I'm just back from the rack-server customer. Their new 2U server has a row of fans across it. They want a hot-swap fan module: a 12 V axial fan in its own housing, which a technician lifts out from above and replaces while the server runs. They plan on 200,000 modules a year, and we need a factory cost of about 9 dollars.

Their server fixes these:
- **Bay:** the module's body is 66 mm across the row, 48 mm along the air and 80 mm tall. The bay adds its own clearance, and its floor is the stop.
- **Latch window:** on the centre line of the inlet wall, 7 mm wide, 6 mm high and 2 mm deep, with its upper edge 70.5 mm above the floor.
- **Power socket:** 2 x 2 blind-mate, 3.0 mm pitch, with guide holes, for 12 V, ground, tachometer and 25 kHz PWM. Looking with the air, it sits 15.7 mm left of centre and 3.8 mm behind the body. The mated plug's front face is 10 mm above the floor. A channel 22 mm wide and 12 mm deep is free for it. The socket may be 0.7 mm out of place either way.
- **Fan inside:** the standard 60 x 60 x 38 mm outline, with 4.5 mm holes on a 50 mm square, to suit their test rig.

What they need:
- Each module carries off 200 W at 15 K air rise, against 150 Pa, with 40 °C air at the inlet.
- It draws at most 1.8 A on average.
- It goes in and out with one hand and no tools, at 40 N or less, and can't go in turned round.
- A 12 mm test finger reaches no blade from either face.
- Vibration is kept away from the disk drives.
- Mass is 180 g at most.
- Servers ship with the fans fitted, so it takes 25 g knocks.
- Moulded plastics meet UL 94 V-0.
- It runs day and night for five years.
- Their 35 x 9 mm label can be read from above.

**Design reasoning**

Axes: X runs up to the cap, Y to the right looking with the air, and Z with the air. The fan's centre is 33 mm above the bay's floor.

**1. What the brief asks of the air and the hand**
- Flow: 200 W / (1.13 kg/m³ at 40 °C x 1005 J/kgK x 15 K) = 11.7 l/s, against 150 Pa.
- Hand: every joint between grip and latch must carry the full 40 N.

**2. Sharing out 48 mm of depth**
- The fan takes 38 mm. The rest is a 2 mm inlet wall, 2.3 mm of rubber at each end, a 1.8 mm outlet plate and 1.6 mm of ribs: 48.0 mm.
- Bolting the fan to the housing would save the rubber's depth, but it would pass rotor vibration straight to the drives. So the fan floats on four grommets and four studs, each 2.8 mm high and squeezed by up to 0.5 mm.

**3. Two plastic mouldings round the fan**
- The housing has about 16,000 mm² of wall. In 0.8 mm steel that is 100 g; in 2 mm PC-ABS it is 37 g. Steel would take the module from 155 g to about 218 g, over the limit. PC-ABS also comes in a V-0 grade.
- The carrier has the inlet guard, base, one side wall and a shelf over the fan. The cover joins cap and outlet guard.
- A cover slid down from above would wipe across the rubber. This one is pressed on along the fan's axis.
- Screws would add parts and driving time, which the 9 dollar aim doesn't allow. Two hooks on the shelf and two loops in the base snap over the outlet guard instead.
- The hooks overlap by 1.0 mm. A 9 mm arm, drafted to 1.5 mm at a rigid root, would strain 3 x 1.5 x 1.0 / (2 x 9²) = 2.8%, so the shelf below bends with them; I estimate 0.7%.
- Two rigid lugs drop into windows in the carrier. If they alone took the pull, bearing stress would be 20 N / (5.4 x 1.2 mm) = 3 MPa.

**4. A latch that the pull itself releases**
- A square catch with a release button holds harder, but it needs a second finger movement and another moving piece. I use a tongue in the inlet face, with a catch 1.5 mm high whose back slopes at 56°. Lifting the module cams it in.
- A 1.1 mm tongue on a rigid root would strain 3 x 1.1 x 1.5 / (2 x 6.4²) = 6%, too much for PC-ABS. So the face round its root is a 1.1 mm panel, 22 mm wide, which twists and shares the bending. I estimate 1.4% across the root and up to 2.6% at the slot's corners.
- The tongue pushes back with an estimated 6 N. Bending tilts the catch's back to about 43°, so release takes 6 x tan(43° + 17°) = 10 N at friction 0.3.
- A rib under the cap stops the tongue after 2.6 mm; its tip needs about 1.5 x 9.8 / 6.4 = 2.3 mm.
- A handle above the cap would break the 80 mm height. Two finger pockets, 12.3 mm deep, use the space over the fan, and the cap overhangs their walls by up to 1.2 mm as a fingertip lip.

**5. A plug that seeks its socket**
- A two-fingered bracket on the outlet guard holds the plug with 0.8 mm of float each way.
- The guide pins are 10 mm long and the longest contact tower 5.5 mm, so the pins enter 4.5 mm earlier.
- The bracket stands behind the body, so a module turned round meets the bay's inlet wall.

**6. Guards meant to stop a finger but not the air**
- Rings leave radial gaps of 5 to 7 mm, too narrow for all but the tip of a 12 mm finger. The blades start over 3 mm behind the inlet guard.
- Most bars are about 3.6 mm deep. Against 2 mm bars that gives (3.6/2)³ = 5.8 times the stiffness for the same frontal area.

**7. Blades, duct and leakage**
- Seven blades, 56 mm across, turn at up to 12,000 rpm, a tip speed of 35 m/s. Tip clearance is 0.7 to 0.95 mm in the drafted duct. Ten vanes straighten the air and carry the motor.
- I estimate 26 l/s in free air and 400 Pa shut off. A straight line between them gives 16 l/s at 150 Pa.
- About 1.8 cm² of gaps leaks 0.6 x 1.8 cm² x 16.3 m/s = 1.8 l/s. A lip round the fan's flange limits this without a gasket.

**8. Motor and bearings**
- A three-phase motor starts more surely but needs six power transistors. The cost aim picks one phase: four coils, four transistors and one Hall latch.
- With an even air gap, a one-phase rotor can park where it won't start. So each of the stator's four shoes has a flat, 0.5 mm deep, at the end that a magnet pole meets first. There the gap opens from 0.5 mm to nearly 1 mm, which makes the rotor park past the dead point.
- Sleeve bearings are cheaper, but wear and oil loss threaten five years at 40 °C. Two 3 x 8 x 4 ball bearings sit in a brass tube.
- A spring of 1.5 N/mm, compressed by 2.5 mm, preloads both with about 4 N. It goes solid after 1.0 mm more, before the hub crosses its 1.5 mm gap to the motor seat.

**Making 200,000 a year**
- Carrier and cover: injection moulded PC-ABS V0, with slides for the snaps and 0.5° draft on deep walls.
- Fan frame: PBT-GF30 V0, moulded over the bearing tube. Its vanes don't overlap along the axis, so two mould halves form them.
- Impeller: the same plastic, moulded over rotor cup and shaft, then balanced.
- Grommets and studs: compression-moulded silicone.
- Bearing tube: turned brass, both seats cut in one chucking.
- Rotor cup: drawn steel, pierced after drawing, zinc plated.
- Shaft: stainless 420, hardened, then ground.
- Spring: coiled. Board: FR4, etched and reflowed in a panel. Labels: die-cut PET.
- Bought: wound stator, magnet ring, bearings, circlip, plug and leads.

**Putting it together**
1. Mould the frame over the tube, and the impeller over cup and shaft.
2. Glue in the magnet, magnetise and balance the rotor.
3. Solder stator and leads to the board; thread the leads through the motor seat and glue the stator on the tube.
4. Glue in the bearings, add the spring, insert the rotor and fit the circlip.
5. Stick on the hub label; fit grommets and studs.
6. Push the fan onto the carrier's pegs.
7. Thread the leads through the outlet guard and press the cover on until it snaps.
8. Click in the plug housing, then the contacts. Label and test.

**Check against the brief**
- Body 66 x 48 x 80 mm: met. The catch stands out 1.5 mm into its 2 mm window, is 6 mm wide in 7 mm, and ends at 33 + 37.5 = 70.5 mm.
- Plug's place: met; 15.7 mm left, 51.8 - 48 = 3.8 mm behind, 33 - 23 = 10 mm up.
- Plug channel: met; 10.5 mm deep, and 18.4 mm wide with float.
- Socket 0.7 mm out of place: not shown. The 0.8 mm of float leaves 0.1 mm, less than the 0.2 mm of play between cover and carrier; tolerances must be added up, and the bracket's opening widened to suit.
- Swap while running, tachometer and PWM: not shown. Ground makes 1 mm before 12 V, but inrush current must be worked out, and the controller's program written.
- Standard fan outline: met; 60 x 60 x 38 mm, 4.5 mm holes 50 mm apart.
- 200 W at 15 K and 150 Pa: to be tested; I estimate about 14 l/s net against 11.7.
- 1.8 A: to be tested; (14.7 W shaft and iron + 3.3 W copper + 0.7 W board) / 12 V = 1.56 A.
- 40 N by hand: to be tested. Removal is about 10 N latch + 16 N plug = 26 N; insertion is similar.
- Not turned round: met; the bracket stands 10.5 mm out.
- 12 mm finger: met at the outlet, where the blades end 17 mm behind the guard. Not shown at the inlet: the jointed finger's tip, about 4 mm thick, enters a 7 mm gap. Its reach must be drawn before tooling, and the rings set closer if it touches.
- Vibration: likely missed at the mounts' resonance, which lies inside the speed range; elsewhere to be tested. Rotor balance matters, and the controller must skip the speeds round the resonance, upward so that cooling isn't lost. A run-up test has to find them, and the fan will be louder there; if they reach up to 12,000 rpm, no speed is left above them and softer rubber must bring them down.
- 180 g: met, about 155 g.
- 25 g knocks: missed upward by latch and plug alone. 0.155 kg x 245 m/s² = 38 N, against the 26 N or so that holds the module in, so the server's lid must keep it down. The brief doesn't promise that, so before tooling the customer must confirm that the lid can hold each cap down against the full 38 N, as the 26 N is only estimated. The snaps are to be tested.
- V-0 mouldings: to be tested; the grades must hold V-0 at 1 mm, about the thinnest wall.
- Five years: to be tested; grease life decides, and must be worked out for 5 x 8,760 = 43,800 h.
- Label: met, 39 x 10.5 mm.
- 9 dollars: not costed.

The model doesn't yet have the driver board's electronic parts, the wider opening in the plug's bracket, the rounder slot corners or wider panel at the tongue, the closer inlet rings and softer rubber that may be needed, or a lid that holds the caps down.

Weak spots that stay open:
- The tongue may take a set: 2.6% is above the 1.5% or so usual for repeated snaps in PC-ABS. The slot's 0.5 mm corners must be rounder or the panel wider before tooling, then first articles must be cycled.
- A latch without a button can also be released by a snag or a hard upward knock, unless a closed lid holds the cap down.
- The controller's program is not written, and the electronic ratings and magnet strength need checking against data sheets.
- The depth of the flats on the stator's shoes is my estimate, so first articles must be started from every place where the rotor parks.

design.py (build123d, millimetres) builds the pieces and their assembly, and ends with product, the parts list, where each made piece names the folder of its shop programs. Its other words: bodies: what moves as one, the first standing still; joins: how the copies of a body hold; joints: a tree, each at 0 in the pose drawn; cables: drawn only; order: each copy with the way it comes from, and how far; show: about six seconds of the product at work; part_of: the larger machine; limbs: a latch, tab or flap that bends as part of its piece; yearly: how many are made in a year; spec: the ratings, loads, sizes and flows of such a product; tools: tool points with their payload. Part 1 of 2:

FILE: design.py
"""Hot-swap server fan module: a 60 x 38 fan on rubber mounts between a red carrier and a black cover."""
from math import asin, atan2, cos, degrees, hypot, radians, sin, tan

from build123d import *


# Module; its outside fits the server maker's own bay
HALF, DEPTH, WALL, DRAFT, EDGE = 33, 48, 2, 0.5, 0.5
CAP_X, CAP_T = 45, 2
SLOPE = tan(radians(DRAFT))
PLAY = 0.2  # between mouldings, a side
GAP = 0.1  # round pins, leads and the parts of bought units

# Finger guards
GUARD_D, GUARD_FLATS, DISC_D, RINGS, BAR, BAR_EDGE = 59.5, 57.5, 15.3, (27, 44), 1.5, 0.4
GUARD_RIB = 1.6  # the bars are deeper than the walls by this much

# Carrier
SHELF_X, SHELF_T, SHELF_TOP = 30.7, 1.8, -20
SIDE_DEPTH = 43.5
TONGUE_TIP, TONGUE_ROOT, TONGUE_W, TONGUE_R, TONGUE_SLOT = 32.7, 42.5, 6, 2.5, 1.7
TONGUE_T, PANEL_W, PANEL_BLEND = 1.1, 22, 1.5  # the tongue and the panel of the face that carries it
CATCH_X, CATCH_H, CATCH_LAND, CATCH_BACK = 36.1, 1.5, 0.4, 1
WINDOW_X, WINDOW_Y, WINDOW_L, WINDOW_W = 37.3, 21.5, 5, 6
NOTCH_Y, NOTCH_L, NOTCH_W = 14.4, 2.4, 1.8
DIMPLES, DIMPLE_D, DIMPLE_H, PIP_D = [(29, 25.3), (29, -25.3), (-30.5, 0)], 2.4, 0.3, 1
PEG_D, PEG_H = 2.8, 6
LIP_GAP, LIP_T, LIP_H, LIP_R = 0.7, 1.2, 4, 1

# What holds the cover on the carrier
LUG_TIP, LUG_W = 35.1, 5.4
LUG_T, LUG_H, LUG_LAND = 2, 1.3, 2
POST_X, POST_L = 20, 10  # on the side wall
TENON_Y, TENON_W, TENON_LEAD = 16.8, 4.5, 0.8  # on the shelf
HOOK_Y, HOOK_W, HOOK_L, HOOK_BARB = 9.5, 6, 9, 1.1  # on the shelf
FOOT_Y, FOOT_W, FOOT_L, FOOT_SLOT = 14.2, 6, 1.8, 2  # on the outlet guard
LOOP_W, LOOP_L = 10, 18  # the arms of the base that snap over the feet
RAMP_W, RAMP_H, SLIT = 0.9, 1.4, 1.2
TIE_Y, TIE_W, TIE_FLARE, TIE_LEAD = 25, 2.4, 35, 4  # dovetails in the base

# Cover
CAP_R, CAP_EDGE, SEAM_Z, SEAM_W = 1.5, 0.8, 44, 0.3
POCKET_MOUTH, POCKET_W, POCKET_SIDE, POCKET_DEEP = 30, 22.5, 9.3, 12.3
POCKET_WALL, POCKET_END_R, POCKET_LIP = 2.2, 0.75, 1.2
STAR_D, STAR_HOLE, STAR_RING_W, STAR_RIBS = 10.2, 4.8, 0.3, 8
STAR_NOSE_AT, STAR_NOSE_R, STAR_TAIL_AT, STAR_TAIL_R = 2.6, 0.7, 4.2, 0.4  # the round ends of a rib
STAR_RIM, STAR_BOSS_D, STAR_BOSS_H = 0.9, 13.5, 1.2  # the dish's depth at its rim, and the pad under it
KEY_H = 6
STOP_Z, STOP_L, STOP_W, STOP_H = 3.7, 11.5, 1.6, 10  # behind the tongue
REAR_X, REAR_Z = -31, 46.4  # end and outer face of the outlet guard
RAIL_Y, RAIL_W = 30.5, 1.4
LAND_D = 8
BRACKET_W, BRACKET_TOP, BRACKET_MOUTH, FINGER_STEP_Y, FINGER_STEP_W = 18, 58.5, 5.4, 5.3, 1
BRACKET_X, BRACKET_T, FINGER_T = -21.5, 3, 1.6
EAR_SEAT_Y, EAR_SEAT_ANGLE = 7, 15  # the bevels behind the bracket
LABEL_L, LABEL_W, LABEL_Z, LABEL_T = 39, 10.5, 6.4, 0.1

PLUG_Y, PLUG_Z, PLUG_PITCH, PLUG_FLOAT = -15.7, 51.8, 3, 0.8
PLUG_W, PLUG_H, PLUG_L, PLUG_FLANGE = 8.6, 5.5, 11, 1.5
TOWERS = [(1, 1, 3.5), (1, -1, 3.5), (-1, -1, 5.5), (-1, 1, 4.5)]  # side in Y and Z, and length: tachometer, PWM, ground, 12 V
GUIDE_Y, GUIDE_Z, GUIDE_D, GUIDE_L, GUIDE_TIP_D, GUIDE_TAPER = 6.2, 1, 4.4, 10, 0.8, 2.5
EAR_T, EAR_OUT, EAR_ROOM, WING_H = 0.6, 2.3, 1.2, 2.5

# Fan frame: standard fan 60, holes 50 apart
FAN, FAN_L, FAN_R, FAN_HOLES, FAN_HOLE_D = 60, 38, 4, 50, 4.5
FAN_Z, FLANGE = 4.3, 3
DUCT_R, DUCT_WALL, BELL_R, BELL_L, BELL_FLATS = 28.7, 1.6, 31, 5, 58
RIB_Z, RIB_T, RIB_FLAT = 14.3, 1.8, 16
OUTLET_L = 4
SEAT_Z, SEAT_WALL, WELL_D, BOSS_Z, BOSS_D = 26, 1.4, 13, 29.5, 14.6
SEAT_VENTS, SEAT_VENT_R, SEAT_VENT_D = 4, 12.5, 4
INDEX_R, INDEX_ANGLE, INDEX_D = 15.7, 175, 1.6
HUB_LABEL_D = 17.5
GROMMET_D, GROMMET_TIP_D, GROMMET_T, GROMMET_BORE = 7.5, 4.4, 2.8, 2.4  # 35 Shore A
NECK_D, NECK_L = 4.6, 2.8
BEAD_D, BEAD_TIP_D, BEAD_L = 5.3, 4, 2
STUD_D, STUD_TIP_D, STUD_TAPER = 7, 2.6, 1.2  # 35 Shore A

# Blade and vane sections, root to tip: distance from the axis, leading and trailing edge (across, Z), camber, thickness
BLADES, BLADE_PHASE, TIP_R = 7, 7.5, 28
BLADE = [(15, (-4.2, 6.8), (3.3, 22), 1.2, 1.5), (19.5, (-6.8, 5.4), (6.8, 21.3), 1.2, 1.3),
         (24, (-7.9, 4.3), (8.4, 19.8), 1.2, 1.2), (28.5, (-7.6, 3.5), (7.6, 17), 1, 1.1)]
VANES, VANE_PHASE = 10, 10
VANE = [(16, (0, 27), (-3.4, 37), 0.5, 1.3), (30, (11.5, 26.5), (8.3, 32.5), 0.5, 1.3)]
SHUT_OFF, SHUT_LEAD, LEAN = 3, 0.9, 0.25  # the mould's parting beside a blade, and the draft of hub and duct

# Rotor and motor, from the fan's inlet face
HUB_D, HUB_R = 35, 3
HUB_Z, HUB_END = 2.5, 24.5
CUP_D, CUP_T, CUP_Z, CUP_R, CUP_HOLE = 32, 0.8, 4, 3.2, 7
HUB_VENTS, HUB_VENT_R, HUB_VENT_D, HUB_VENT_PHASE = 3, 9.5, 3, 90
NAVE_D, NAVE_END, NAVE_TAPER = 9, 9, 10
MAGNET_D, MAGNET_BORE, MAGNET_Z, MAGNET_L = 30.3, 27, 9.5, 14
LEDGE_T, LEDGE_FOOT = 1.6, 1.2
SHAFT_D, SHAFT_Z, SHAFT_L, CHAMFER = 3, 3.5, 33.5, 0.3
KNURL_D, KNURL_L = 3.2, 4
CLIP_GROOVE, CLIP_GROOVE_W, CLIP_D, CLIP_T, CLIP_LUG, CLIP_EYE = 2.8, 0.5, 4.3, 0.4, 1.9, 1  # DIN 471 3 x 0.4
BEARING_D, BEARING_W, INNER_RING_D, SHIELD_D, SHIELD_IN, BALL_D = 8, 4, 4.6, 6.8, 0.2, 1.6  # 693ZZ
BORE_D, JOURNAL_D = BEARING_D + 0.02, SHAFT_D - 0.01  # outer rings are glued in, inner rings slide for the preload
TUBE_Z, TUBE_L, TUBE_D, TUBE_NOSE_D, TUBE_BORE, TUBE_LEAD = 12, 23, 11, 10, 7, 0.2
TUBE_GROOVE_Z, TUBE_GROOVE_W, TUBE_GROOVE_D = 18.2, 1.1, 10
SPRING_D, SPRING_WIRE, SPRING_COILS, SPRING_FREE = 4.2, 0.4, 3, 5.5
STATOR_D, STATOR_BORE, STACK, YOKE_D, SHOE_T, SHOE_GAP, SHOE_FLAT = 26, 10.06, 10, 14, 1.8, 2, 0.5
TEETH, TOOTH_W, TOOTH_ANGLE, COIL_W, COIL_T, COIL_END = 4, 3.6, 90, 8.4, 3.2, 2
LEG_R, LEG_D, PIN_D, PIN_STEP = 12, 1.8, 0.8, 6
WINDING_OHMS = 0.9  # four coils of 34 turns of 0.355 wire
BOARD_D, BOARD_HOLE, BOARD_T, BOARD_Z = 31, 11.4, 1, 26.5
LEAD_D, LEAD_R, LEAD_ANGLE, LEAD_PITCH, LEAD_HOLE = 1.3, 11.2, -60, 2.2, 0.9
LEAD_GRIP, LEAD_EYE = 1.1, 3.5
LEAD_LOOPS = [(-3, -12.5, 54), (-2, -12.5, 50.5), (0, -14, 51.8), (1, -13, 55.4)]  # each lead's slack behind the outlet guard, from the module's origin

TUBE_END = TUBE_Z + TUBE_L
SHELF_FACE = SHELF_X + SHELF_T
GUARD_TOP = REAR_Z + GUARD_RIB
TOE = REAR_X - FOOT_L
LAND_Z = 2 * FAN_Z + FAN_L - WALL  # the rubber is squeezed alike at both ends of the fan
BASE = (Align.CENTER, Align.CENTER, Align.MIN)
LEFT = (Align.MIN, Align.CENTER)


def polar(r, angle, across=0):
    a = radians(angle)
    return r * cos(a) - across * sin(a), r * sin(a) + across * cos(a)


LEADS = [polar(LEAD_R, LEAD_ANGLE, (k - 1.5) * LEAD_PITCH) for k in range(4)]
PINS = [polar(LEG_R, TOOTH_ANGLE + turn) for turn in (PIN_STEP, -PIN_STEP, 180 - PIN_STEP / 2)]  # the winding's two ends, and an anchor that is off centre as a key


def rear_face(x):
    """Z of the outlet guard's inner face, which is drafted along X."""
    return SEAM_Z + (CAP_X - x) * SLOPE


def turned(points):
    """A body of revolution about Z from (radius, z) points."""
    with BuildPart() as body:
        with BuildSketch(Plane.XZ):
            Polygon(*points, align=None)
        revolve(axis=Axis.Z)
    return body.part


def ring(outside, bore, length):
    with BuildPart() as body:
        with BuildSketch():
            Circle(outside / 2)
            Circle(bore / 2, mode=Mode.SUBTRACT)
        extrude(amount=length)
    return body.part


def guard_openings():
    """Twenty openings between a disc, two rings and eight spokes."""
    with BuildSketch() as openings:
        Circle(GUARD_D / 2)
        Rectangle(GUARD_FLATS, GUARD_D + BAR, mode=Mode.INTERSECT)
        for d in RINGS[::-1]:
            Circle((d + BAR) / 2, mode=Mode.SUBTRACT)
            Circle((d - BAR) / 2)
        Circle(DISC_D / 2, mode=Mode.SUBTRACT)
        for start, angle in ((0, 0), (RINGS[0] / 2, 45)):
            with PolarLocations(start, 4, angle):
                Rectangle(HALF, BAR, align=LEFT, mode=Mode.SUBTRACT)
    return openings.sketch


def guard_pad():
    """What deepens a guard's bars, with a collar round them and a cross over the disc."""
    with BuildSketch() as pad:
        Circle(GUARD_D / 2 + BAR)
        Circle(DISC_D / 2 - BAR, mode=Mode.SUBTRACT)
        with PolarLocations(0, 4):
            Rectangle(DISC_D, BAR, align=LEFT)
    return pad.sketch


def tongue_outline(grow=0):
    with BuildSketch() as outline:
        with Locations((TONGUE_TIP - grow, 0)):
            Rectangle(TONGUE_ROOT - TONGUE_TIP + grow, TONGUE_W + 2 * grow, align=LEFT)
        fillet(outline.vertices().group_by(Axis.X)[0], TONGUE_R + grow)
    return outline.sketch


def tenons(play=0):
    """The shelf's two tenons and the side wall's post, as thick as the tops of their drafted walls."""
    lost = (SIDE_DEPTH - WALL) * SLOPE
    with BuildSketch() as outline:
        with Locations((SHELF_X + (SHELF_T + lost) / 2, 0)), GridLocations(0, 2 * TENON_Y, 1, 2):
            Rectangle(SHELF_T - lost + 2 * play, TENON_W + 2 * play)
        with Locations((POST_X, HALF - WALL / 2 + play)):
            Rectangle(POST_L + 2 * play, WALL - 2 * lost + 4 * play)
    return outline.sketch


def dovetails(length, play=0):
    neck = TIE_W / 2 + play
    wide = neck + length * tan(radians(TIE_FLARE))
    with BuildSketch() as outline:
        with Locations((REAR_X, 0)), GridLocations(0, 2 * TIE_Y, 1, 2):
            Polygon((0, -neck), (0, neck), (-length, wide), (-length, -wide), align=None)
    return outline.sketch


def slits(x, y, width, length):
    """What frees two snap arms from the wall at x."""
    with BuildPart() as cuts:
        with Locations((x, 0, REAR_Z - length)), GridLocations(0, 2 * y, 1, 2), GridLocations(0, width + SLIT, 1, 2):
            Box(2 * WALL, SLIT, length + WALL, align=BASE)
    return cuts.part


def base_cuts():
    """Two loops in the base; the rubber presses the cover's feet against the ends of their slots."""
    with BuildPart() as cuts:
        add(slits(-HALF, FOOT_Y, LOOP_W, LOOP_L))
        with Locations((-HALF, 0, REAR_Z - FOOT_SLOT)), GridLocations(0, 2 * FOOT_Y, 1, 2):
            Box(2 * WALL, FOOT_W + 2 * PLAY, FOOT_SLOT, align=BASE)
    return cuts.part


def make_carrier():
    """Inlet guard with the latch tongue, and three walls round the fan."""
    near, far = HOOK_Y - HOOK_W / 2, TENON_Y + TENON_W / 2
    with BuildPart() as hook:  # it snaps over the outlet guard
        with BuildSketch(Plane.XZ):
            Polygon((SHELF_X, WALL), (SHELF_FACE, WALL), (SHELF_FACE, REAR_Z), (SHELF_FACE + HOOK_BARB, REAR_Z),
                    (SHELF_FACE + HOOK_BARB, DEPTH - RAMP_H), (SHELF_FACE, DEPTH), (SHELF_X + (DEPTH - WALL) * SLOPE, DEPTH), align=None)
        extrude(amount=HOOK_W / 2, both=True)
    with BuildPart() as base:  # flat outside, where it meets the bay's floor; a ramp inside leads the feet in
        with BuildSketch(Plane.XY.offset(WALL)):
            with Locations((-HALF - WALL, -FAN / 2)):
                Rectangle(2 * WALL, HALF + FAN / 2, align=Align.MIN)
        extrude(amount=DEPTH - WALL, taper=DRAFT)
        split(bisect_by=Plane.YZ.offset(-HALF))
        top = base.faces().sort_by(Axis.Z)[-1]
        chamfer(top.edges().sort_by(Axis.X)[-1], RAMP_W, RAMP_H, reference=top)
        add(base_cuts(), mode=Mode.SUBTRACT)
        extrude(Pos(0, 0, REAR_Z - FOOT_SLOT) * dovetails(WALL, GAP), amount=FOOT_SLOT + WALL, dir=(0, 0, 1), taper=-TIE_LEAD, mode=Mode.SUBTRACT)
    with BuildPart() as catch:  # long lead-in, and a back that lets go under a firm pull
        with BuildSketch(Plane.XZ):
            Polygon((TONGUE_TIP, 0), (CATCH_X, -CATCH_H), (CATCH_X + CATCH_LAND, -CATCH_H),
                    (CATCH_X + CATCH_LAND + CATCH_BACK, 0), align=None)
        extrude(amount=TONGUE_W, both=True)
        extrude(tongue_outline(), amount=-WALL, mode=Mode.INTERSECT)
    with BuildPart() as carrier:
        with BuildSketch():  # face with the inlet guard
            with Locations((-HALF, 0)):
                Rectangle(HALF + CAP_X, 2 * HALF, align=LEFT)
        extrude(amount=WALL)
        extrude(Pos(0, 0, WALL) * guard_pad(), amount=GUARD_RIB)
        extrude(guard_openings(), amount=WALL + GUARD_RIB, taper=DRAFT, mode=Mode.SUBTRACT)
        fillet(carrier.edges().group_by(Axis.Z)[0].filter_by(lambda e: e.center().X < CAP_X - EDGE), BAR_EDGE)
        with BuildSketch() as slot:  # slot round the tongue
            add(tongue_outline(TONGUE_SLOT))
            add(tongue_outline(), mode=Mode.SUBTRACT)
            fillet(slot.vertices().group_by(Axis.X)[-1], EDGE)
            with Locations((WINDOW_X, 0)), GridLocations(0, 2 * WINDOW_Y, 1, 2):
                Rectangle(WINDOW_L, WINDOW_W)
            with Locations((CAP_X, 0)), GridLocations(0, 2 * NOTCH_Y, 1, 2):
                Rectangle(2 * NOTCH_L, NOTCH_W)
        extrude(amount=WALL, mode=Mode.SUBTRACT)
        with BuildSketch(Plane.YZ.offset(CAP_X)):  # the face round the tongue is a thin panel, which twists and shares its strain
            wide = PANEL_W / 2 + PANEL_BLEND
            Polygon((-PANEL_W / 2, TONGUE_T), (PANEL_W / 2, TONGUE_T), (wide, WALL), (wide, 2 * WALL), (-wide, 2 * WALL), (-wide, WALL), align=None)
        extrude(amount=SHELF_FACE - CAP_X, taper=DRAFT, mode=Mode.SUBTRACT)
        add(catch)
        with BuildSketch(Plane.XZ):  # beyond the shelf the face is drafted toward its edge
            Polygon((SHELF_FACE, WALL), (CAP_X, WALL), (CAP_X, WALL - (CAP_X - SHELF_FACE) * SLOPE), align=None)
        extrude(amount=HALF, both=True, mode=Mode.SUBTRACT)
        with Locations(*DIMPLES):
            add(ring(DIMPLE_D, PIP_D, DIMPLE_H), mode=Mode.SUBTRACT)
        for x, y, length, width in ((-HALF, HALF - WALL, HALF + SHELF_FACE, WALL),  # side wall
                                    (SHELF_X, SHELF_TOP, SHELF_T, HALF - SHELF_TOP)):  # shelf
            with BuildSketch(Plane.XY.offset(WALL)):
                with Locations((x, y)):
                    Rectangle(length, width, align=Align.MIN)
            extrude(amount=SIDE_DEPTH - WALL, taper=DRAFT)
        with BuildSketch(Plane.YZ.offset(SHELF_FACE)):  # under hooks and tenons it keeps its thickness
            with Locations((near, WALL), (-far, WALL)):
                Rectangle(far - near, SIDE_DEPTH - WALL, align=Align.MIN)
        extrude(amount=-SHELF_T / 2)
        extrude(Pos(0, 0, SIDE_DEPTH) * tenons(), amount=DEPTH - SIDE_DEPTH, taper=DRAFT)
        chamfer(carrier.edges().group_by(Axis.Z)[-1].filter_by(lambda e: e.length < WALL), TENON_LEAD)
        chamfer(carrier.edges().group_by(Axis.Z)[-1].filter_by(lambda e: e.length > WALL), TENON_LEAD / 2)
        add(base)
        with GridLocations(0, 2 * HOOK_Y, 1, 2):
            add(hook)
        add(slits(SHELF_FACE, HOOK_Y, HOOK_W, HOOK_L), mode=Mode.SUBTRACT)
        with Locations((SHELF_FACE, 0, REAR_Z - HOOK_L)):  # the shelf ends lower between the hooks
            Box(2 * WALL, 2 * near, HOOK_L, align=BASE, mode=Mode.SUBTRACT)
        with BuildSketch(Plane.XY.offset(WALL)):  # a lip round the fan's flange throttles the air that runs back
            inside = FAN + 2 * LIP_GAP
            Rectangle(inside + 2 * LIP_T, inside + 2 * LIP_T)
            RectangleRounded(inside, inside, LIP_R, mode=Mode.SUBTRACT)
        extrude(amount=LIP_H, taper=2 * DRAFT)
        with GridLocations(FAN_HOLES, FAN_HOLES, 2, 2):  # pegs for the fan
            r, tip = PEG_D / 2, WALL + PEG_H
            add(turned([(0, WALL), (r, WALL), (r - PEG_H * SLOPE, tip - EDGE), (r - EDGE, tip), (0, tip)]))
    return carrier.part


def pockets(deep):
    with BuildSketch() as pair:
        with BuildLine():
            sides = Polyline((HALF - POCKET_SIDE, -POCKET_W / 2), (HALF, -POCKET_MOUTH / 2),
                             (HALF, POCKET_MOUTH / 2), (HALF - POCKET_SIDE, POCKET_W / 2))
            ThreePointArc(sides @ 1, (HALF - deep, 0), sides @ 0)
        make_face()
        mirror(about=Plane.YZ)
    return pair.sketch


def cap_outline():
    """The cap across Y and Z, and the walls of its two finger pockets; it overhangs them as a lip for the fingertips."""
    hollows = pockets(POCKET_DEEP + POCKET_LIP)
    with BuildSketch() as cap:
        Rectangle(2 * HALF, DEPTH)
        add(pockets(POCKET_DEEP), mode=Mode.SUBTRACT)
        fillet(cap.vertices(), CAP_R)
    with BuildSketch() as walls:
        for face in hollows.faces():
            offset(face, POCKET_WALL, kind=Kind.INTERSECTION, mode=Mode.ADD)
        add(hollows, mode=Mode.SUBTRACT)
        Rectangle(2 * (HALF - CAP_R), DEPTH, mode=Mode.INTERSECT)
        fillet(walls.vertices().filter_by(lambda v: abs(v.X) > HALF - WALL), POCKET_END_R)
        add(cap, mode=Mode.INTERSECT)
    return cap.sketch, walls.sketch


def star_rib():
    """A round rib that lies in the star's dish; it swells toward the sight hole, and its nose stands into it."""
    run, rise = STAR_TAIL_AT - STAR_NOSE_AT, CAP_T - STAR_RIM - STAR_RING_W
    length = hypot(run, rise)
    flank = 90 - degrees(asin((STAR_NOSE_R - STAR_TAIL_R) / length))
    with BuildPart() as rib:
        with BuildSketch():
            with BuildLine():
                nose, tail = CenterArc((0, 0), STAR_NOSE_R, flank, 180 - flank), CenterArc((length, 0), STAR_TAIL_R, 0, flank)
                Line(tail @ 1, nose @ 0)
                Line(nose @ 1, tail @ 0)
            make_face()
        revolve(axis=Axis.X)
    return Pos(STAR_NOSE_AT, 0, 0) * Rot(0, -degrees(atan2(rise, run)), 0) * Rot(-90, 0, 0) * rib.part


def lands():
    """Two spot faces at the thick end of the drafted outlet guard, so that the four studs are squeezed alike."""
    with BuildPart() as spots:
        with Locations((FAN_HOLES / 2, 0, SIDE_DEPTH)), GridLocations(0, FAN_HOLES, 1, 2):
            Cylinder(LAND_D / 2, LAND_Z - SIDE_DEPTH, align=BASE)
    return spots.part


def plug_room():
    with BuildPart() as opening:
        with Locations((BRACKET_X, PLUG_Y, PLUG_Z)):
            Box(2 * BRACKET_T, PLUG_W + 2 * PLUG_FLOAT, PLUG_H + 2 * PLUG_FLOAT)
    return opening.part

def make_cover():
    """Cap and outlet guard in one; it is pressed straight down on the fan, along its axis."""
    cap, pocket_walls = cap_outline()
    under = Plane((CAP_X, 0, DEPTH / 2), x_dir=(0, 1, 0), z_dir=(1, 0, 0))
    lug_face, arm = WINDOW_X + WINDOW_L / 2 - PLAY, WALL + PLAY
    bracket_at = (BRACKET_X + BRACKET_T / 2, PLUG_Y)
    with BuildPart() as lug:  # it drops into its window without bending, and its square face carries the pull
        with BuildSketch(Plane.XZ):
            Polygon((CAP_X, arm), (lug_face, arm), (lug_face, WALL - LUG_H), (lug_face - LUG_LAND, WALL - LUG_H),
                    (LUG_TIP, WALL), (LUG_TIP, arm + LUG_T - PLAY), (CAP_X, arm + LUG_T), align=None)
        extrude(amount=LUG_W / 2, both=True)
        fillet(lug.edges().filter_by(Axis.Z).group_by(Axis.X)[0], CAP_R)
    with BuildPart() as openings:
        with BuildSketch(Plane.XY.offset(GUARD_TOP)):
            add(guard_openings())
        extrude(amount=SEAM_Z - GUARD_TOP, taper=DRAFT)
        with BuildSketch(Plane.XY.offset(SEAM_Z)):  # a broad bar is left to carry the bracket
            with Locations((bracket_at[0], PLUG_Y + (BRACKET_W + BAR) / 2)):
                Rectangle(BRACKET_T + BAR, HALF, align=(Align.CENTER, Align.MAX))
        extrude(amount=GUARD_TOP - SEAM_Z, taper=DRAFT, mode=Mode.SUBTRACT)
    with BuildPart() as cover:
        with BuildSketch(under):  # cap
            add(cap)
        extrude(amount=CAP_T)
        fillet(cover.edges().group_by(Axis.X)[-1], CAP_EDGE)
        with BuildSketch(under):
            Circle(STAR_BOSS_D / 2)
        extrude(amount=-STAR_BOSS_H)
        with Locations(under):  # star: a dish round the sight hole, sunk in a ring
            wall, hole, rim = STAR_D / 2, STAR_HOLE / 2, CAP_T - STAR_RIM
            add(turned([(0, -STAR_BOSS_H), (hole, -STAR_BOSS_H), (hole, 0), (wall - STAR_RING_W, rim), (wall - STAR_RING_W, rim - STAR_RING_W),
                        (wall, rim - STAR_RING_W), (wall, CAP_T), (0, CAP_T)]), mode=Mode.SUBTRACT)
            with PolarLocations(0, STAR_RIBS):
                add(star_rib())
        with Locations((CAP_X + CAP_T, 0, SEAM_Z)):  # seam
            Box(SEAM_W, 2 * HALF, SEAM_W, mode=Mode.SUBTRACT)
        with BuildSketch(under):  # walls of the finger pockets
            add(pocket_walls)
        extrude(amount=SHELF_FACE + PLAY - CAP_X, taper=2 * DRAFT)
        with BuildSketch(under):  # stop that keeps a finger from bending the tongue too far
            with Locations((0, STOP_Z + (STOP_H - DEPTH) / 2)):
                Rectangle(STOP_W, STOP_H)
        extrude(amount=-STOP_L, taper=DRAFT)
        with GridLocations(0, 2 * WINDOW_Y, 1, 2):
            add(lug)
        with Locations((CAP_X - (NOTCH_L - PLAY) / 2, 0)), GridLocations(0, 2 * NOTCH_Y, 1, 2):  # ribs in the carrier's notches
            Box(NOTCH_L - PLAY, NOTCH_W - 2 * PLAY, KEY_H, align=BASE)
        with BuildSketch(Plane.XZ):  # outlet guard
            Polygon((TOE + RAMP_W, rear_face(TOE + RAMP_W)), (CAP_X, SEAM_Z), (CAP_X, REAR_Z), (TOE, REAR_Z), (TOE, rear_face(TOE) + RAMP_H), align=None)
        extrude(amount=HALF, both=True)
        extrude(Pos(0, 0, REAR_Z) * guard_pad(), amount=GUARD_RIB)
        add(openings, mode=Mode.SUBTRACT)
        with BuildSketch(Plane.XY.offset(GUARD_TOP)):  # two ramped feet are left at its end
            with Locations((TOE, 0)):
                Rectangle(FOOT_L, 2 * HALF, align=LEFT)
                with GridLocations(0, 2 * FOOT_Y, 1, 2):
                    Rectangle(FOOT_L, FOOT_W, align=LEFT, mode=Mode.SUBTRACT)
        extrude(amount=SEAM_Z - GUARD_TOP, mode=Mode.SUBTRACT)
        outlet = max(cover.faces(), key=lambda face: len(face.inner_wires()))
        fillet([edge for wire in outlet.inner_wires() for edge in wire.edges()], BAR_EDGE)
        extrude(Pos(0, 0, REAR_Z) * dovetails(FOOT_L), amount=REAR_Z - rear_face(REAR_X), dir=(0, 0, -1))  # they tie the base
        with Locations(((CAP_X + REAR_X) / 2, 0, REAR_Z)), GridLocations(0, 2 * RAIL_Y, 1, 2):
            Box(CAP_X - REAR_X, RAIL_W, GUARD_RIB, align=BASE)
        with Locations((REAR_X + RAIL_W / 2, 0, REAR_Z)):
            Box(RAIL_W, 2 * RAIL_Y, GUARD_RIB, align=BASE)
        add(lands(), mode=Mode.SUBTRACT)
        with BuildSketch(Plane.XY.offset(GUARD_TOP)):  # holes for the studs, tenons and hooks
            with GridLocations(FAN_HOLES, FAN_HOLES, 2, 2):
                Circle(FAN_HOLE_D / 2)
            add(tenons(PLAY))
            with Locations((SHELF_FACE + GAP, 0)), GridLocations(0, 2 * HOOK_Y, 1, 2):
                Rectangle(SHELF_T + HOOK_BARB - PLAY, HOOK_W + 2 * PLAY, align=(Align.MAX, Align.CENTER))
        extrude(amount=SEAM_Z - GUARD_TOP, mode=Mode.SUBTRACT)
        with BuildSketch(Plane.XY.offset(REAR_Z)):  # bracket: two fingers, under whose tips the plug floats
            with Locations(bracket_at):
                Rectangle(BRACKET_T, BRACKET_W)
        extrude(amount=BRACKET_TOP - REAR_Z, taper=DRAFT)
        add(plug_room(), mode=Mode.SUBTRACT)
        with BuildSketch(Plane.XY.offset(PLUG_Z)):  # each steps down to a thinner tip, and the leads loop between them
            with Locations((BRACKET_X, PLUG_Y)):
                step = FINGER_STEP_Y - FINGER_STEP_W
                Polygon((FINGER_T, -step), (BRACKET_T, -FINGER_STEP_Y), (BRACKET_T, FINGER_STEP_Y), (FINGER_T, step), align=None)
                Rectangle(BRACKET_T, BRACKET_MOUTH, align=LEFT)
        extrude(amount=BRACKET_TOP - PLUG_Z, taper=-DRAFT, mode=Mode.SUBTRACT)
        sill = PLUG_Z - PLUG_H / 2 - PLUG_FLOAT
        with BuildSketch(Plane.XY.offset(sill)):  # bevels let the plug's ears swing out behind the fingers, and seat their tips
            with Locations((BRACKET_X + BRACKET_T, PLUG_Y)):
                Polygon((0, -EAR_SEAT_Y), (0, EAR_SEAT_Y), (-EAR_SEAT_Y * tan(radians(EAR_SEAT_ANGLE)), 0), align=None)
        extrude(amount=BRACKET_TOP - sill, taper=-DRAFT, mode=Mode.SUBTRACT)
    return cover.part


def camber_line(lead, trail, camber):
    """Three points across the air's way and along it; the line steepens downstream."""
    start, end = Vector(lead), Vector(trail)
    bow = (end - start).normalized().rotate(Axis.Z, 90 if start.X > end.X else -90) * camber
    return start, (start + end) / 2 + bow, end


def aerofoil(sections):
    with BuildPart() as foil:
        for r, *line, thickness in sections:
            with BuildSketch(Plane.YZ.offset(r)):
                SlotArc(Edge.make_three_point_arc(*camber_line(*line)), thickness)
        loft()
    return foil.part


def behind(sections, z):
    """The room downstream of a blade as far as z, which the mould's rear half fills."""
    with BuildPart() as room:
        for r, *line, _ in sections:
            start, middle, end = camber_line(*line)
            way = 1 if start.X > end.X else -1
            lead, trail = [(p.X + side * (SHUT_LEAD + (z - p.Y) * tan(radians(SHUT_OFF))), z) for p, side in ((start, way), (end, -way))]
            with BuildSketch(Plane.YZ.offset(r)):
                with BuildLine():
                    ThreePointArc(start, middle, end)
                    Polyline(end, (end.X - way * SHUT_LEAD, end.Y), trail, lead, (start.X + way * SHUT_LEAD, start.Y), start)
                make_face()
        loft()
    return room.part


def flange_gap(reach):
    """The room between the fan's flanges, drafted toward both sides."""
    inner = FLANGE - reach * SLOPE
    with BuildPart() as gap:
        with BuildSketch(Plane.XZ):
            Polygon((0, FLANGE), (reach, inner), (reach, FAN_L - inner), (0, FAN_L - FLANGE), align=None)
            mirror(about=Plane.YZ)
        extrude(amount=reach, both=True)
    return gap.part


def make_fan_frame():
    """A duct that flares at both ends, between two flanges; guide vanes carry the motor seat."""
    side, outer = FAN / 2, DUCT_R + DUCT_WALL
    edge = side - 2 * side * SLOPE
    with BuildPart() as duct:
        with BuildSketch(Plane.XZ):  # middle rib
            Polygon((0, RIB_Z - RIB_T / 2), (side, RIB_Z - RIB_T / 2 + side * SLOPE),
                    (side, RIB_Z + RIB_T / 2 - side * SLOPE), (0, RIB_Z + RIB_T / 2), align=None)
            mirror(about=Plane.YZ)
        extrude(amount=side, both=True)
        with BuildSketch():  # its corners are cut off
            RegularPolygon(side + RIB_FLAT, 4)
        extrude(amount=FAN_L, mode=Mode.INTERSECT)
        add(turned([(0, 0), (BELL_R + DUCT_WALL, 0), (outer, BELL_L + FLANGE), (outer, FAN_L - BELL_L - FLANGE), (BELL_R + DUCT_WALL, FAN_L), (0, FAN_L)]))
        with BuildSketch():  # flats, drafted toward both sides
            Polygon((0, -side), (side, -edge), (side, edge), (0, side), align=None)
            mirror(about=Plane.YZ)
        extrude(amount=FAN_L, mode=Mode.INTERSECT)
    with BuildPart() as bore:
        add(turned([(0, 0), (BELL_R, 0), (DUCT_R + LEAN, BELL_L), (DUCT_R - LEAN, FAN_L - OUTLET_L), (BELL_R, FAN_L), (0, FAN_L)]))
        Box(BELL_FLATS, BELL_FLATS, FAN_L, align=BASE, mode=Mode.INTERSECT)
    with BuildPart() as vane:
        add(aerofoil(VANE))
        add(ring(2 * DUCT_R + DUCT_WALL, HUB_D - SEAT_WALL, FAN_L), mode=Mode.INTERSECT)
    with BuildPart() as relief:  # behind a vane, duct and seat are drafted the other way
        add(behind(VANE, FAN_L))
        add(turned([(HUB_D / 2 - LEAN, SEAT_Z), (DUCT_R, SEAT_Z), (DUCT_R + LEAN, FAN_L), (HUB_D / 2 - 2 * LEAN, FAN_L)]), mode=Mode.INTERSECT)
    rim, floor = HUB_D / 2 - SEAT_WALL, FAN_L - WALL
    with BuildPart() as frame:
        with BuildSketch():  # flanges
            RectangleRounded(FAN, FAN, FAN_R)
            with GridLocations(FAN_HOLES, FAN_HOLES, 2, 2):
                Circle(FAN_HOLE_D / 2, mode=Mode.SUBTRACT)
        extrude(amount=FAN_L)
        add(flange_gap(FAN), mode=Mode.SUBTRACT)
        add(duct)
        add(bore, mode=Mode.SUBTRACT)
        add(turned([(HUB_D / 2 - LEAN, SEAT_Z), (HUB_D / 2, FAN_L), (WELL_D / 2, FAN_L), (WELL_D / 2, TUBE_END),  # motor seat
                    (TUBE_GROOVE_D / 2, TUBE_END), (TUBE_GROOVE_D / 2, BOSS_Z), (BOSS_D / 2, BOSS_Z), (WELL_D / 2 + SEAT_WALL, floor),
                    (rim - LEAN, floor), (rim, SEAT_Z)]))
        with PolarLocations(0, VANES, VANE_PHASE):
            add(relief, mode=Mode.SUBTRACT)
            add(vane)
        add(Pos(0, 0, TUBE_Z) * make_bearing_tube(), mode=Mode.SUBTRACT)
        with BuildSketch(Plane.XY.offset(floor)):  # a rib in the board's notch turns the motor to its leads' slot
            with Locations(polar(INDEX_R, INDEX_ANGLE)):
                Circle(INDEX_D / 2 + GAP)
        extrude(amount=SEAT_Z - floor, taper=DRAFT)
        with BuildSketch(Plane.XY.offset(floor)):  # the leads go through an eye and are pushed along a slot that pinches them
            with Locations(polar(LEAD_R, LEAD_ANGLE, LEAD_PITCH / 2)):
                SlotCenterToCenter(4 * LEAD_PITCH, LEAD_GRIP, rotation=LEAD_ANGLE + 90)
            with Locations(polar(LEAD_R, LEAD_ANGLE, 2 * LEAD_PITCH + LEAD_EYE / 2)):
                Circle(LEAD_EYE / 2)
            step = 360 / (SEAT_VENTS + 1)
            with PolarLocations(SEAT_VENT_R, SEAT_VENTS, LEAD_ANGLE + step, 360 - step):  # cooling air for board and coils
                Circle(SEAT_VENT_D / 2)
        extrude(amount=WALL, mode=Mode.SUBTRACT)
    return frame.part


def make_impeller():
    """Seven blades with curved, swept edges, on a hub that is moulded over cup and shaft; it turns anticlockwise, seen from the inlet."""
    with BuildPart() as blade:
        add(aerofoil(BLADE))
        add(ring(2 * TIP_R, (HUB_D + CUP_D) / 2, FAN_L), mode=Mode.INTERSECT)
    r = HUB_D / 2
    with BuildPart() as relief:  # behind a blade, the hub is drafted the other way
        add(behind(BLADE, HUB_END))
        add(turned([(r - LEAN, HUB_Z), (TIP_R, HUB_Z), (TIP_R, HUB_END), (r - 2 * LEAN, HUB_END)]), mode=Mode.INTERSECT)
    floor = CUP_Z + CUP_T
    with BuildPart() as ledge:  # it runs from a key to the cup's wall, and the magnet seats on it
        with BuildSketch(Plane.XY.offset(floor)):
            Rectangle(CUP_D / 2, LEDGE_T, align=LEFT)
        extrude(amount=MAGNET_Z - floor, taper=2 * DRAFT)
        add(Pos(0, 0, CUP_Z) * cup_body(CUP_T), mode=Mode.INTERSECT)
        add(turned([(0, floor), (HUB_VENT_R - HUB_VENT_D, floor), (HUB_VENT_R - HUB_VENT_D / 2, floor + LEDGE_FOOT),
                    (MAGNET_BORE / 2 - LEDGE_FOOT, floor + LEDGE_FOOT), (MAGNET_BORE / 2, MAGNET_Z), (0, MAGNET_Z)]), mode=Mode.SUBTRACT)
    with BuildPart() as impeller:
        with Locations((0, 0, HUB_Z)):
            Cone(r - LEAN, r, HUB_END - HUB_Z, align=BASE)
        fillet(impeller.edges().sort_by(Axis.Z)[0], HUB_R)
        add(Pos(0, 0, CUP_Z) * cup_body(0), mode=Mode.SUBTRACT)
        with Locations((0, 0, CUP_Z)):  # keys and nave pass through the cup's floor
            Cylinder(CUP_HOLE / 2, CUP_T, align=BASE)
            with PolarLocations(HUB_VENT_R, HUB_VENTS, HUB_VENT_PHASE + 180 / HUB_VENTS):
                Cylinder(HUB_VENT_D / 2, CUP_T, align=BASE)
        with PolarLocations(HUB_VENT_R, HUB_VENTS, HUB_VENT_PHASE):  # the motor's cooling air leaves here
            Hole(HUB_VENT_D / 2)
        with PolarLocations(0, HUB_VENTS, HUB_VENT_PHASE + 180 / HUB_VENTS):
            add(ledge)
        with BuildSketch(Plane.XY.offset(floor)):
            Circle(NAVE_D / 2)
        extrude(amount=NAVE_END - floor, taper=NAVE_TAPER)
        add(Pos(0, 0, SHAFT_Z) * make_shaft(), mode=Mode.SUBTRACT)
        with PolarLocations(0, BLADES, BLADE_PHASE):
            add(relief, mode=Mode.SUBTRACT)
            add(blade)
    return impeller.part


def cup_body(inset, length=HUB_END - CUP_Z):
    """What the rotor cup's outside (inset 0) or inside (inset CUP_T) encloses."""
    with BuildPart() as body:
        with Locations((0, 0, inset)):
            Cylinder(CUP_D / 2 - inset, length - inset, align=BASE)
        fillet(body.edges().sort_by(Axis.Z)[0], CUP_R - inset)
    return body.part


def make_rotor_cup():
    with BuildPart() as cup:
        add(cup_body(0))
        add(cup_body(CUP_T), mode=Mode.SUBTRACT)
        Hole(CUP_HOLE / 2)
        with PolarLocations(HUB_VENT_R, 2 * HUB_VENTS, HUB_VENT_PHASE):  # vents and keys in turn
            Hole(HUB_VENT_D / 2)
    return cup.part


def make_shaft():
    """Its knurled end lies in the impeller's nave; the bearings sit on the ground part."""
    with BuildPart() as shaft:
        Cylinder(JOURNAL_D / 2, SHAFT_L, align=BASE)
        Cylinder(KNURL_D / 2, KNURL_L, align=BASE)
        ends = shaft.edges().filter_by(GeomType.CIRCLE).sort_by(Axis.Z)
        chamfer([ends[0], ends[-1]], CHAMFER)
        with Locations((0, 0, TUBE_END - SHAFT_Z)):
            add(ring(CLIP_D, CLIP_GROOVE, CLIP_GROOVE_W), mode=Mode.SUBTRACT)
    return shaft.part


def make_bearing_tube():
    """The stator sits on its nose; knurl and groove hold it in the motor seat."""
    with BuildPart() as tube:
        Cylinder(TUBE_D / 2, TUBE_L, align=BASE)
        add(ring(2 * TUBE_D, TUBE_NOSE_D, STACK), mode=Mode.SUBTRACT)
        chamfer(tube.edges().sort_by(Axis.Z)[0], CHAMFER)
        with Locations((0, 0, TUBE_GROOVE_Z)):
            add(ring(2 * TUBE_D, TUBE_GROOVE_D, TUBE_GROOVE_W), mode=Mode.SUBTRACT)
        Hole(TUBE_BORE / 2)
        with Locations((0, 0, 0), (0, 0, TUBE_L - BEARING_W)):
            Cylinder(BORE_D / 2, BEARING_W, align=BASE, mode=Mode.SUBTRACT)
        mouths = tube.edges().filter_by(GeomType.CIRCLE).group_by(SortBy.RADIUS)[1].sort_by(Axis.Z)
        chamfer([mouths[0], mouths[-1]], TUBE_LEAD)
    return tube.part


def make_grommet():
    """Its soft conical head stands on the fan's flange, its bead behind it."""
    bore, end = GROMMET_BORE / 2, NECK_L + BEAD_L  # drawn free, though guard, hole and peg squeeze it
    return turned([(bore, -GROMMET_T), (GROMMET_TIP_D / 2, -GROMMET_T), (GROMMET_D / 2, -EDGE), (GROMMET_D / 2, 0), (NECK_D / 2, 0),
                   (NECK_D / 2, NECK_L), (BEAD_D / 2, NECK_L), (BEAD_D / 2, NECK_L + EDGE), (BEAD_TIP_D / 2, end), (bore, end)])


def make_rubber_stud():
    """A cushion between the fan's flange and the outlet guard, with a pointed spigot in each."""
    half = [(STUD_D / 2, GROMMET_T / 2), (NECK_D / 2, GROMMET_T / 2), (NECK_D / 2, GROMMET_T / 2 + NECK_L - STUD_TAPER),
            (STUD_TIP_D / 2, GROMMET_T / 2 + NECK_L), (0, GROMMET_T / 2 + NECK_L)]  # drawn free, though it is squeezed
    return turned([(r, -z) for r, z in half[::-1]] + half)


def make_preload_spring():
    """It goes solid before a knock can bring the hub onto the motor seat."""
    return ring(SPRING_D, SPRING_D - 2 * SPRING_WIRE, TUBE_Z - NAVE_END)  # the room that its coils take as fitted


def make_driver_board():
    with BuildPart() as board:
        add(ring(BOARD_D, BOARD_HOLE, BOARD_T))
        with Locations(*PINS):
            Hole(PIN_D / 2 + GAP)
        with Locations(*LEADS):
            Hole(LEAD_HOLE / 2)
        with Locations(polar(INDEX_R, INDEX_ANGLE)):
            Hole(INDEX_D / 2 + PLAY)
    return board.part


def make_cap_label():
    with BuildPart() as label:
        with BuildSketch():
            RectangleRounded(LABEL_L, LABEL_W, EDGE)
        extrude(amount=LABEL_T)
    return label.part


def make_hub_label():
    with BuildPart() as label:
        Cylinder(HUB_LABEL_D / 2, LABEL_T, align=BASE)
    return label.part


def make_stator():
    """Bought: four teeth wound as one phase, and an insulator whose legs carry the board; the pins fit it one way only."""
    with BuildPart() as stator:
        with BuildSketch():
            Circle(STATOR_D / 2)
            Circle(STATOR_D / 2 - SHOE_T, mode=Mode.SUBTRACT)
            with PolarLocations(0, TEETH, TOOTH_ANGLE + 180 / TEETH):
                Rectangle(STATOR_D, SHOE_GAP, align=LEFT, mode=Mode.SUBTRACT)
                with Locations((STATOR_D / 2 - SHOE_FLAT, 0)):  # a flat where the poles run on to each shoe, so that the rotor parks past the dead point
                    Rectangle(SHOE_T, STATOR_D / 2, align=(Align.MIN, Align.MAX), mode=Mode.SUBTRACT)
            with PolarLocations(0, TEETH, TOOTH_ANGLE):
                Rectangle(LEG_R, TOOTH_W, align=LEFT)
            Circle(YOKE_D / 2)
            Circle(STATOR_BORE / 2, mode=Mode.SUBTRACT)
        extrude(amount=STACK)
        with BuildSketch(Plane.YZ.offset(YOKE_D / 2), mode=Mode.PRIVATE) as coil:
            with Locations((0, STACK / 2)):
                RectangleRounded(COIL_W, STACK + 2 * COIL_END, COIL_END)
        with PolarLocations(0, TEETH, TOOTH_ANGLE):
            add(Solid.extrude(coil.sketch.face(), (COIL_T, 0, 0)))
        with Locations((0, 0, STACK)):
            with Locations(*PINS, *[polar(LEG_R, TOOTH_ANGLE + turn) for turn in (-90, 90)]):
                Cylinder(LEG_D / 2, BOARD_Z - TUBE_Z - STACK, align=BASE)
            with Locations(*PINS):
                Cylinder(PIN_D / 2, BOARD_Z + 2 * BOARD_T - TUBE_Z - STACK, align=BASE)
    return stator.part


def make_magnet_ring():
    return ring(MAGNET_D, MAGNET_BORE, MAGNET_L)

def ball_track(play=0):
    with BuildPart() as track:
        with Locations((0, 0, BEARING_W / 2)):
            Torus((SHAFT_D + BEARING_D) / 4, (BALL_D + play) / 2)
    return track.part


def make_bearing_inner_ring():
    return ring(INNER_RING_D, SHAFT_D, BEARING_W) - ball_track(GAP)

def make_bearing_outer_ring():
    """Bought: with its balls and shields."""
    with BuildPart() as outer:
        add(ring(BEARING_D, INNER_RING_D + GAP, BEARING_W))
        add(ball_track())
        with Locations((0, 0, 0), (0, 0, BEARING_W)):
            Cylinder(SHIELD_D / 2, 2 * SHIELD_IN, mode=Mode.SUBTRACT)
    return outer.part


def make_circlip():
    """Bought: it is pushed over the shaft's end along the axis, so that its tool fits the well."""
    with BuildPart() as clip:
        with BuildSketch():
            Circle(CLIP_D / 2)
            with Locations(((CLIP_GROOVE + CLIP_LUG) / 2 - PLAY, 0)), GridLocations(0, CLIP_LUG, 1, 2):
                Circle(CLIP_LUG / 2)
                Circle(CLIP_EYE / 2, mode=Mode.SUBTRACT)
            Circle(CLIP_GROOVE / 2, mode=Mode.SUBTRACT)
            Rectangle(CLIP_D, PLAY, align=LEFT, mode=Mode.SUBTRACT)
        extrude(amount=CLIP_T)
    return clip.part


def make_plug():
    """Bought: the flange bears on the bracket at X = 0, and two sprung ears catch behind it."""
    side, root, wing = PLUG_W / 2, PLUG_L - PLUG_FLANGE, GUIDE_Y + GUIDE_D / 2
    nose = Plane((-PLUG_FLANGE, 0, 0), x_dir=(0, 1, 0), z_dir=(-1, 0, 0))
    shank = GUIDE_L - GUIDE_TAPER
    guide = turned([(0, 0), (GUIDE_D / 2, 0), (GUIDE_D / 2, shank), (GUIDE_TIP_D / 2, GUIDE_L), (0, GUIDE_L)])
    with BuildPart() as plug:
        with BuildSketch():
            Polygon((-PLUG_FLANGE, 0), (PLUG_L, 0), (PLUG_L, side), (root, side), (BRACKET_T, side + EAR_OUT), (BRACKET_T, side + EAR_OUT - EAR_T),
                    (root, side - EAR_T), (root, side - EAR_ROOM), (BRACKET_T - EDGE, side - EAR_ROOM), (BRACKET_T - EDGE, side), (0, side),
                    (0, wing), (-PLUG_FLANGE, wing), align=None)
            mirror(about=Plane.XZ)
        extrude(amount=PLUG_H / 2, both=True)
        with Locations((-PLUG_FLANGE / 2, 0, PLUG_H / 2)), GridLocations(0, 2 * GUIDE_Y, 1, 2):  # upside down, these wings meet the guard
            Box(PLUG_FLANGE, GUIDE_D, WING_H, align=BASE)
        for y, z, length in TOWERS:  # ground makes first and the signals last
            y, z = y * PLUG_PITCH / 2, z * PLUG_PITCH / 2
            with BuildSketch(nose):
                with Locations((y, -z)):
                    Rectangle(PLUG_PITCH - EDGE, PLUG_PITCH - EDGE)
            extrude(amount=length)
            chamfer(plug.edges(Select.LAST).group_by(Axis.X)[0], CHAMFER)
            with Locations((-PLUG_FLANGE - length, y, z), (PLUG_L, y, z)):  # mouths of the contact and of its lead
                Box(2 * WALL, LEAD_D + GAP, LEAD_D + GAP, mode=Mode.SUBTRACT)
        with Locations(nose), Locations((GUIDE_Y, -GUIDE_Z), (-GUIDE_Y, -GUIDE_Z)):  # guide pins, off centre as a key, lead the contacts
            add(guide)
    return plug.part


MODULE = Location((0, 0, HALF), (-90, 0, 0))


def on_fan(z, x=0, y=0):
    return MODULE * Pos(x, y, FAN_Z + z)


def at(x, y, z):
    return [x, z, HALF - y]


if __name__ == "__main__":
    grommet, stud = make_grommet(), make_rubber_stud()
    corners = [(x * FAN_HOLES / 2, y * FAN_HOLES / 2) for x in (-1, 1) for y in (-1, 1)]
    inner_ring, outer_ring = make_bearing_inner_ring(), make_bearing_outer_ring()
    assembly = Compound(children=[
        MODULE * make_carrier(),  # Carrier-1
        MODULE * make_cover(),  # Cover-1
        on_fan(0) * make_fan_frame(),  # Fan frame-1
        *[on_fan(0, x, y) * grommet for x, y in corners],  # Grommet
        *[on_fan(FAN_L + GROMMET_T / 2, x, y) * stud for x, y in corners],  # Rubber stud
        on_fan(TUBE_Z) * make_bearing_tube(),  # Bearing tube-1
        on_fan(TUBE_Z) * make_stator(),  # Stator-1
        on_fan(BOARD_Z) * make_driver_board(),  # Driver board-1
        on_fan(0) * make_impeller(),  # Impeller-1
        on_fan(CUP_Z) * make_rotor_cup(),  # Rotor cup-1
        on_fan(MAGNET_Z) * make_magnet_ring(),  # Magnet ring-1
        on_fan(SHAFT_Z) * make_shaft(),  # Shaft-1
        on_fan(NAVE_END) * make_preload_spring(),  # Preload spring-1
        *[on_fan(z) * inner_ring for z in (TUBE_Z, TUBE_END - BEARING_W)],  # Bearing inner ring
        *[on_fan(z) * outer_ring for z in (TUBE_Z, TUBE_END - BEARING_W)],  # Bearing outer ring
        on_fan(TUBE_END) * make_circlip(),  # Circlip-1
        on_fan(FAN_L) * make_hub_label(),  # Hub label-1
        MODULE * Pos(BRACKET_X, PLUG_Y, PLUG_Z) * make_plug(),  # Plug-1
        MODULE * Plane.YZ.location * Pos(0, LABEL_Z, CAP_X + CAP_T) * make_cap_label(),  # Cap label-1
    ])

FRONT, REAR, UP, DOWN = [0, -1, 0], [0, 1, 0], [1, 0, 0], [-1, 0, 0]
GROMMETS, STUDS = [[f"{name}-{k}" for k in range(1, 5)] for name in ("Grommet", "Rubber stud")]
BEARING = {"bought": "ball bearing 693ZZ 3x8x4", "material": "bearing steel 100Cr6", "finish": "steel"}
CONTACTS = [(PLUG_Y + y * PLUG_PITCH / 2, PLUG_Z + z * PLUG_PITCH / 2) for y, z, _ in TOWERS]

product = {
    "name": "Hot-swap server fan module",
    "yearly": 200000,
    "part_of": "2U rack server",
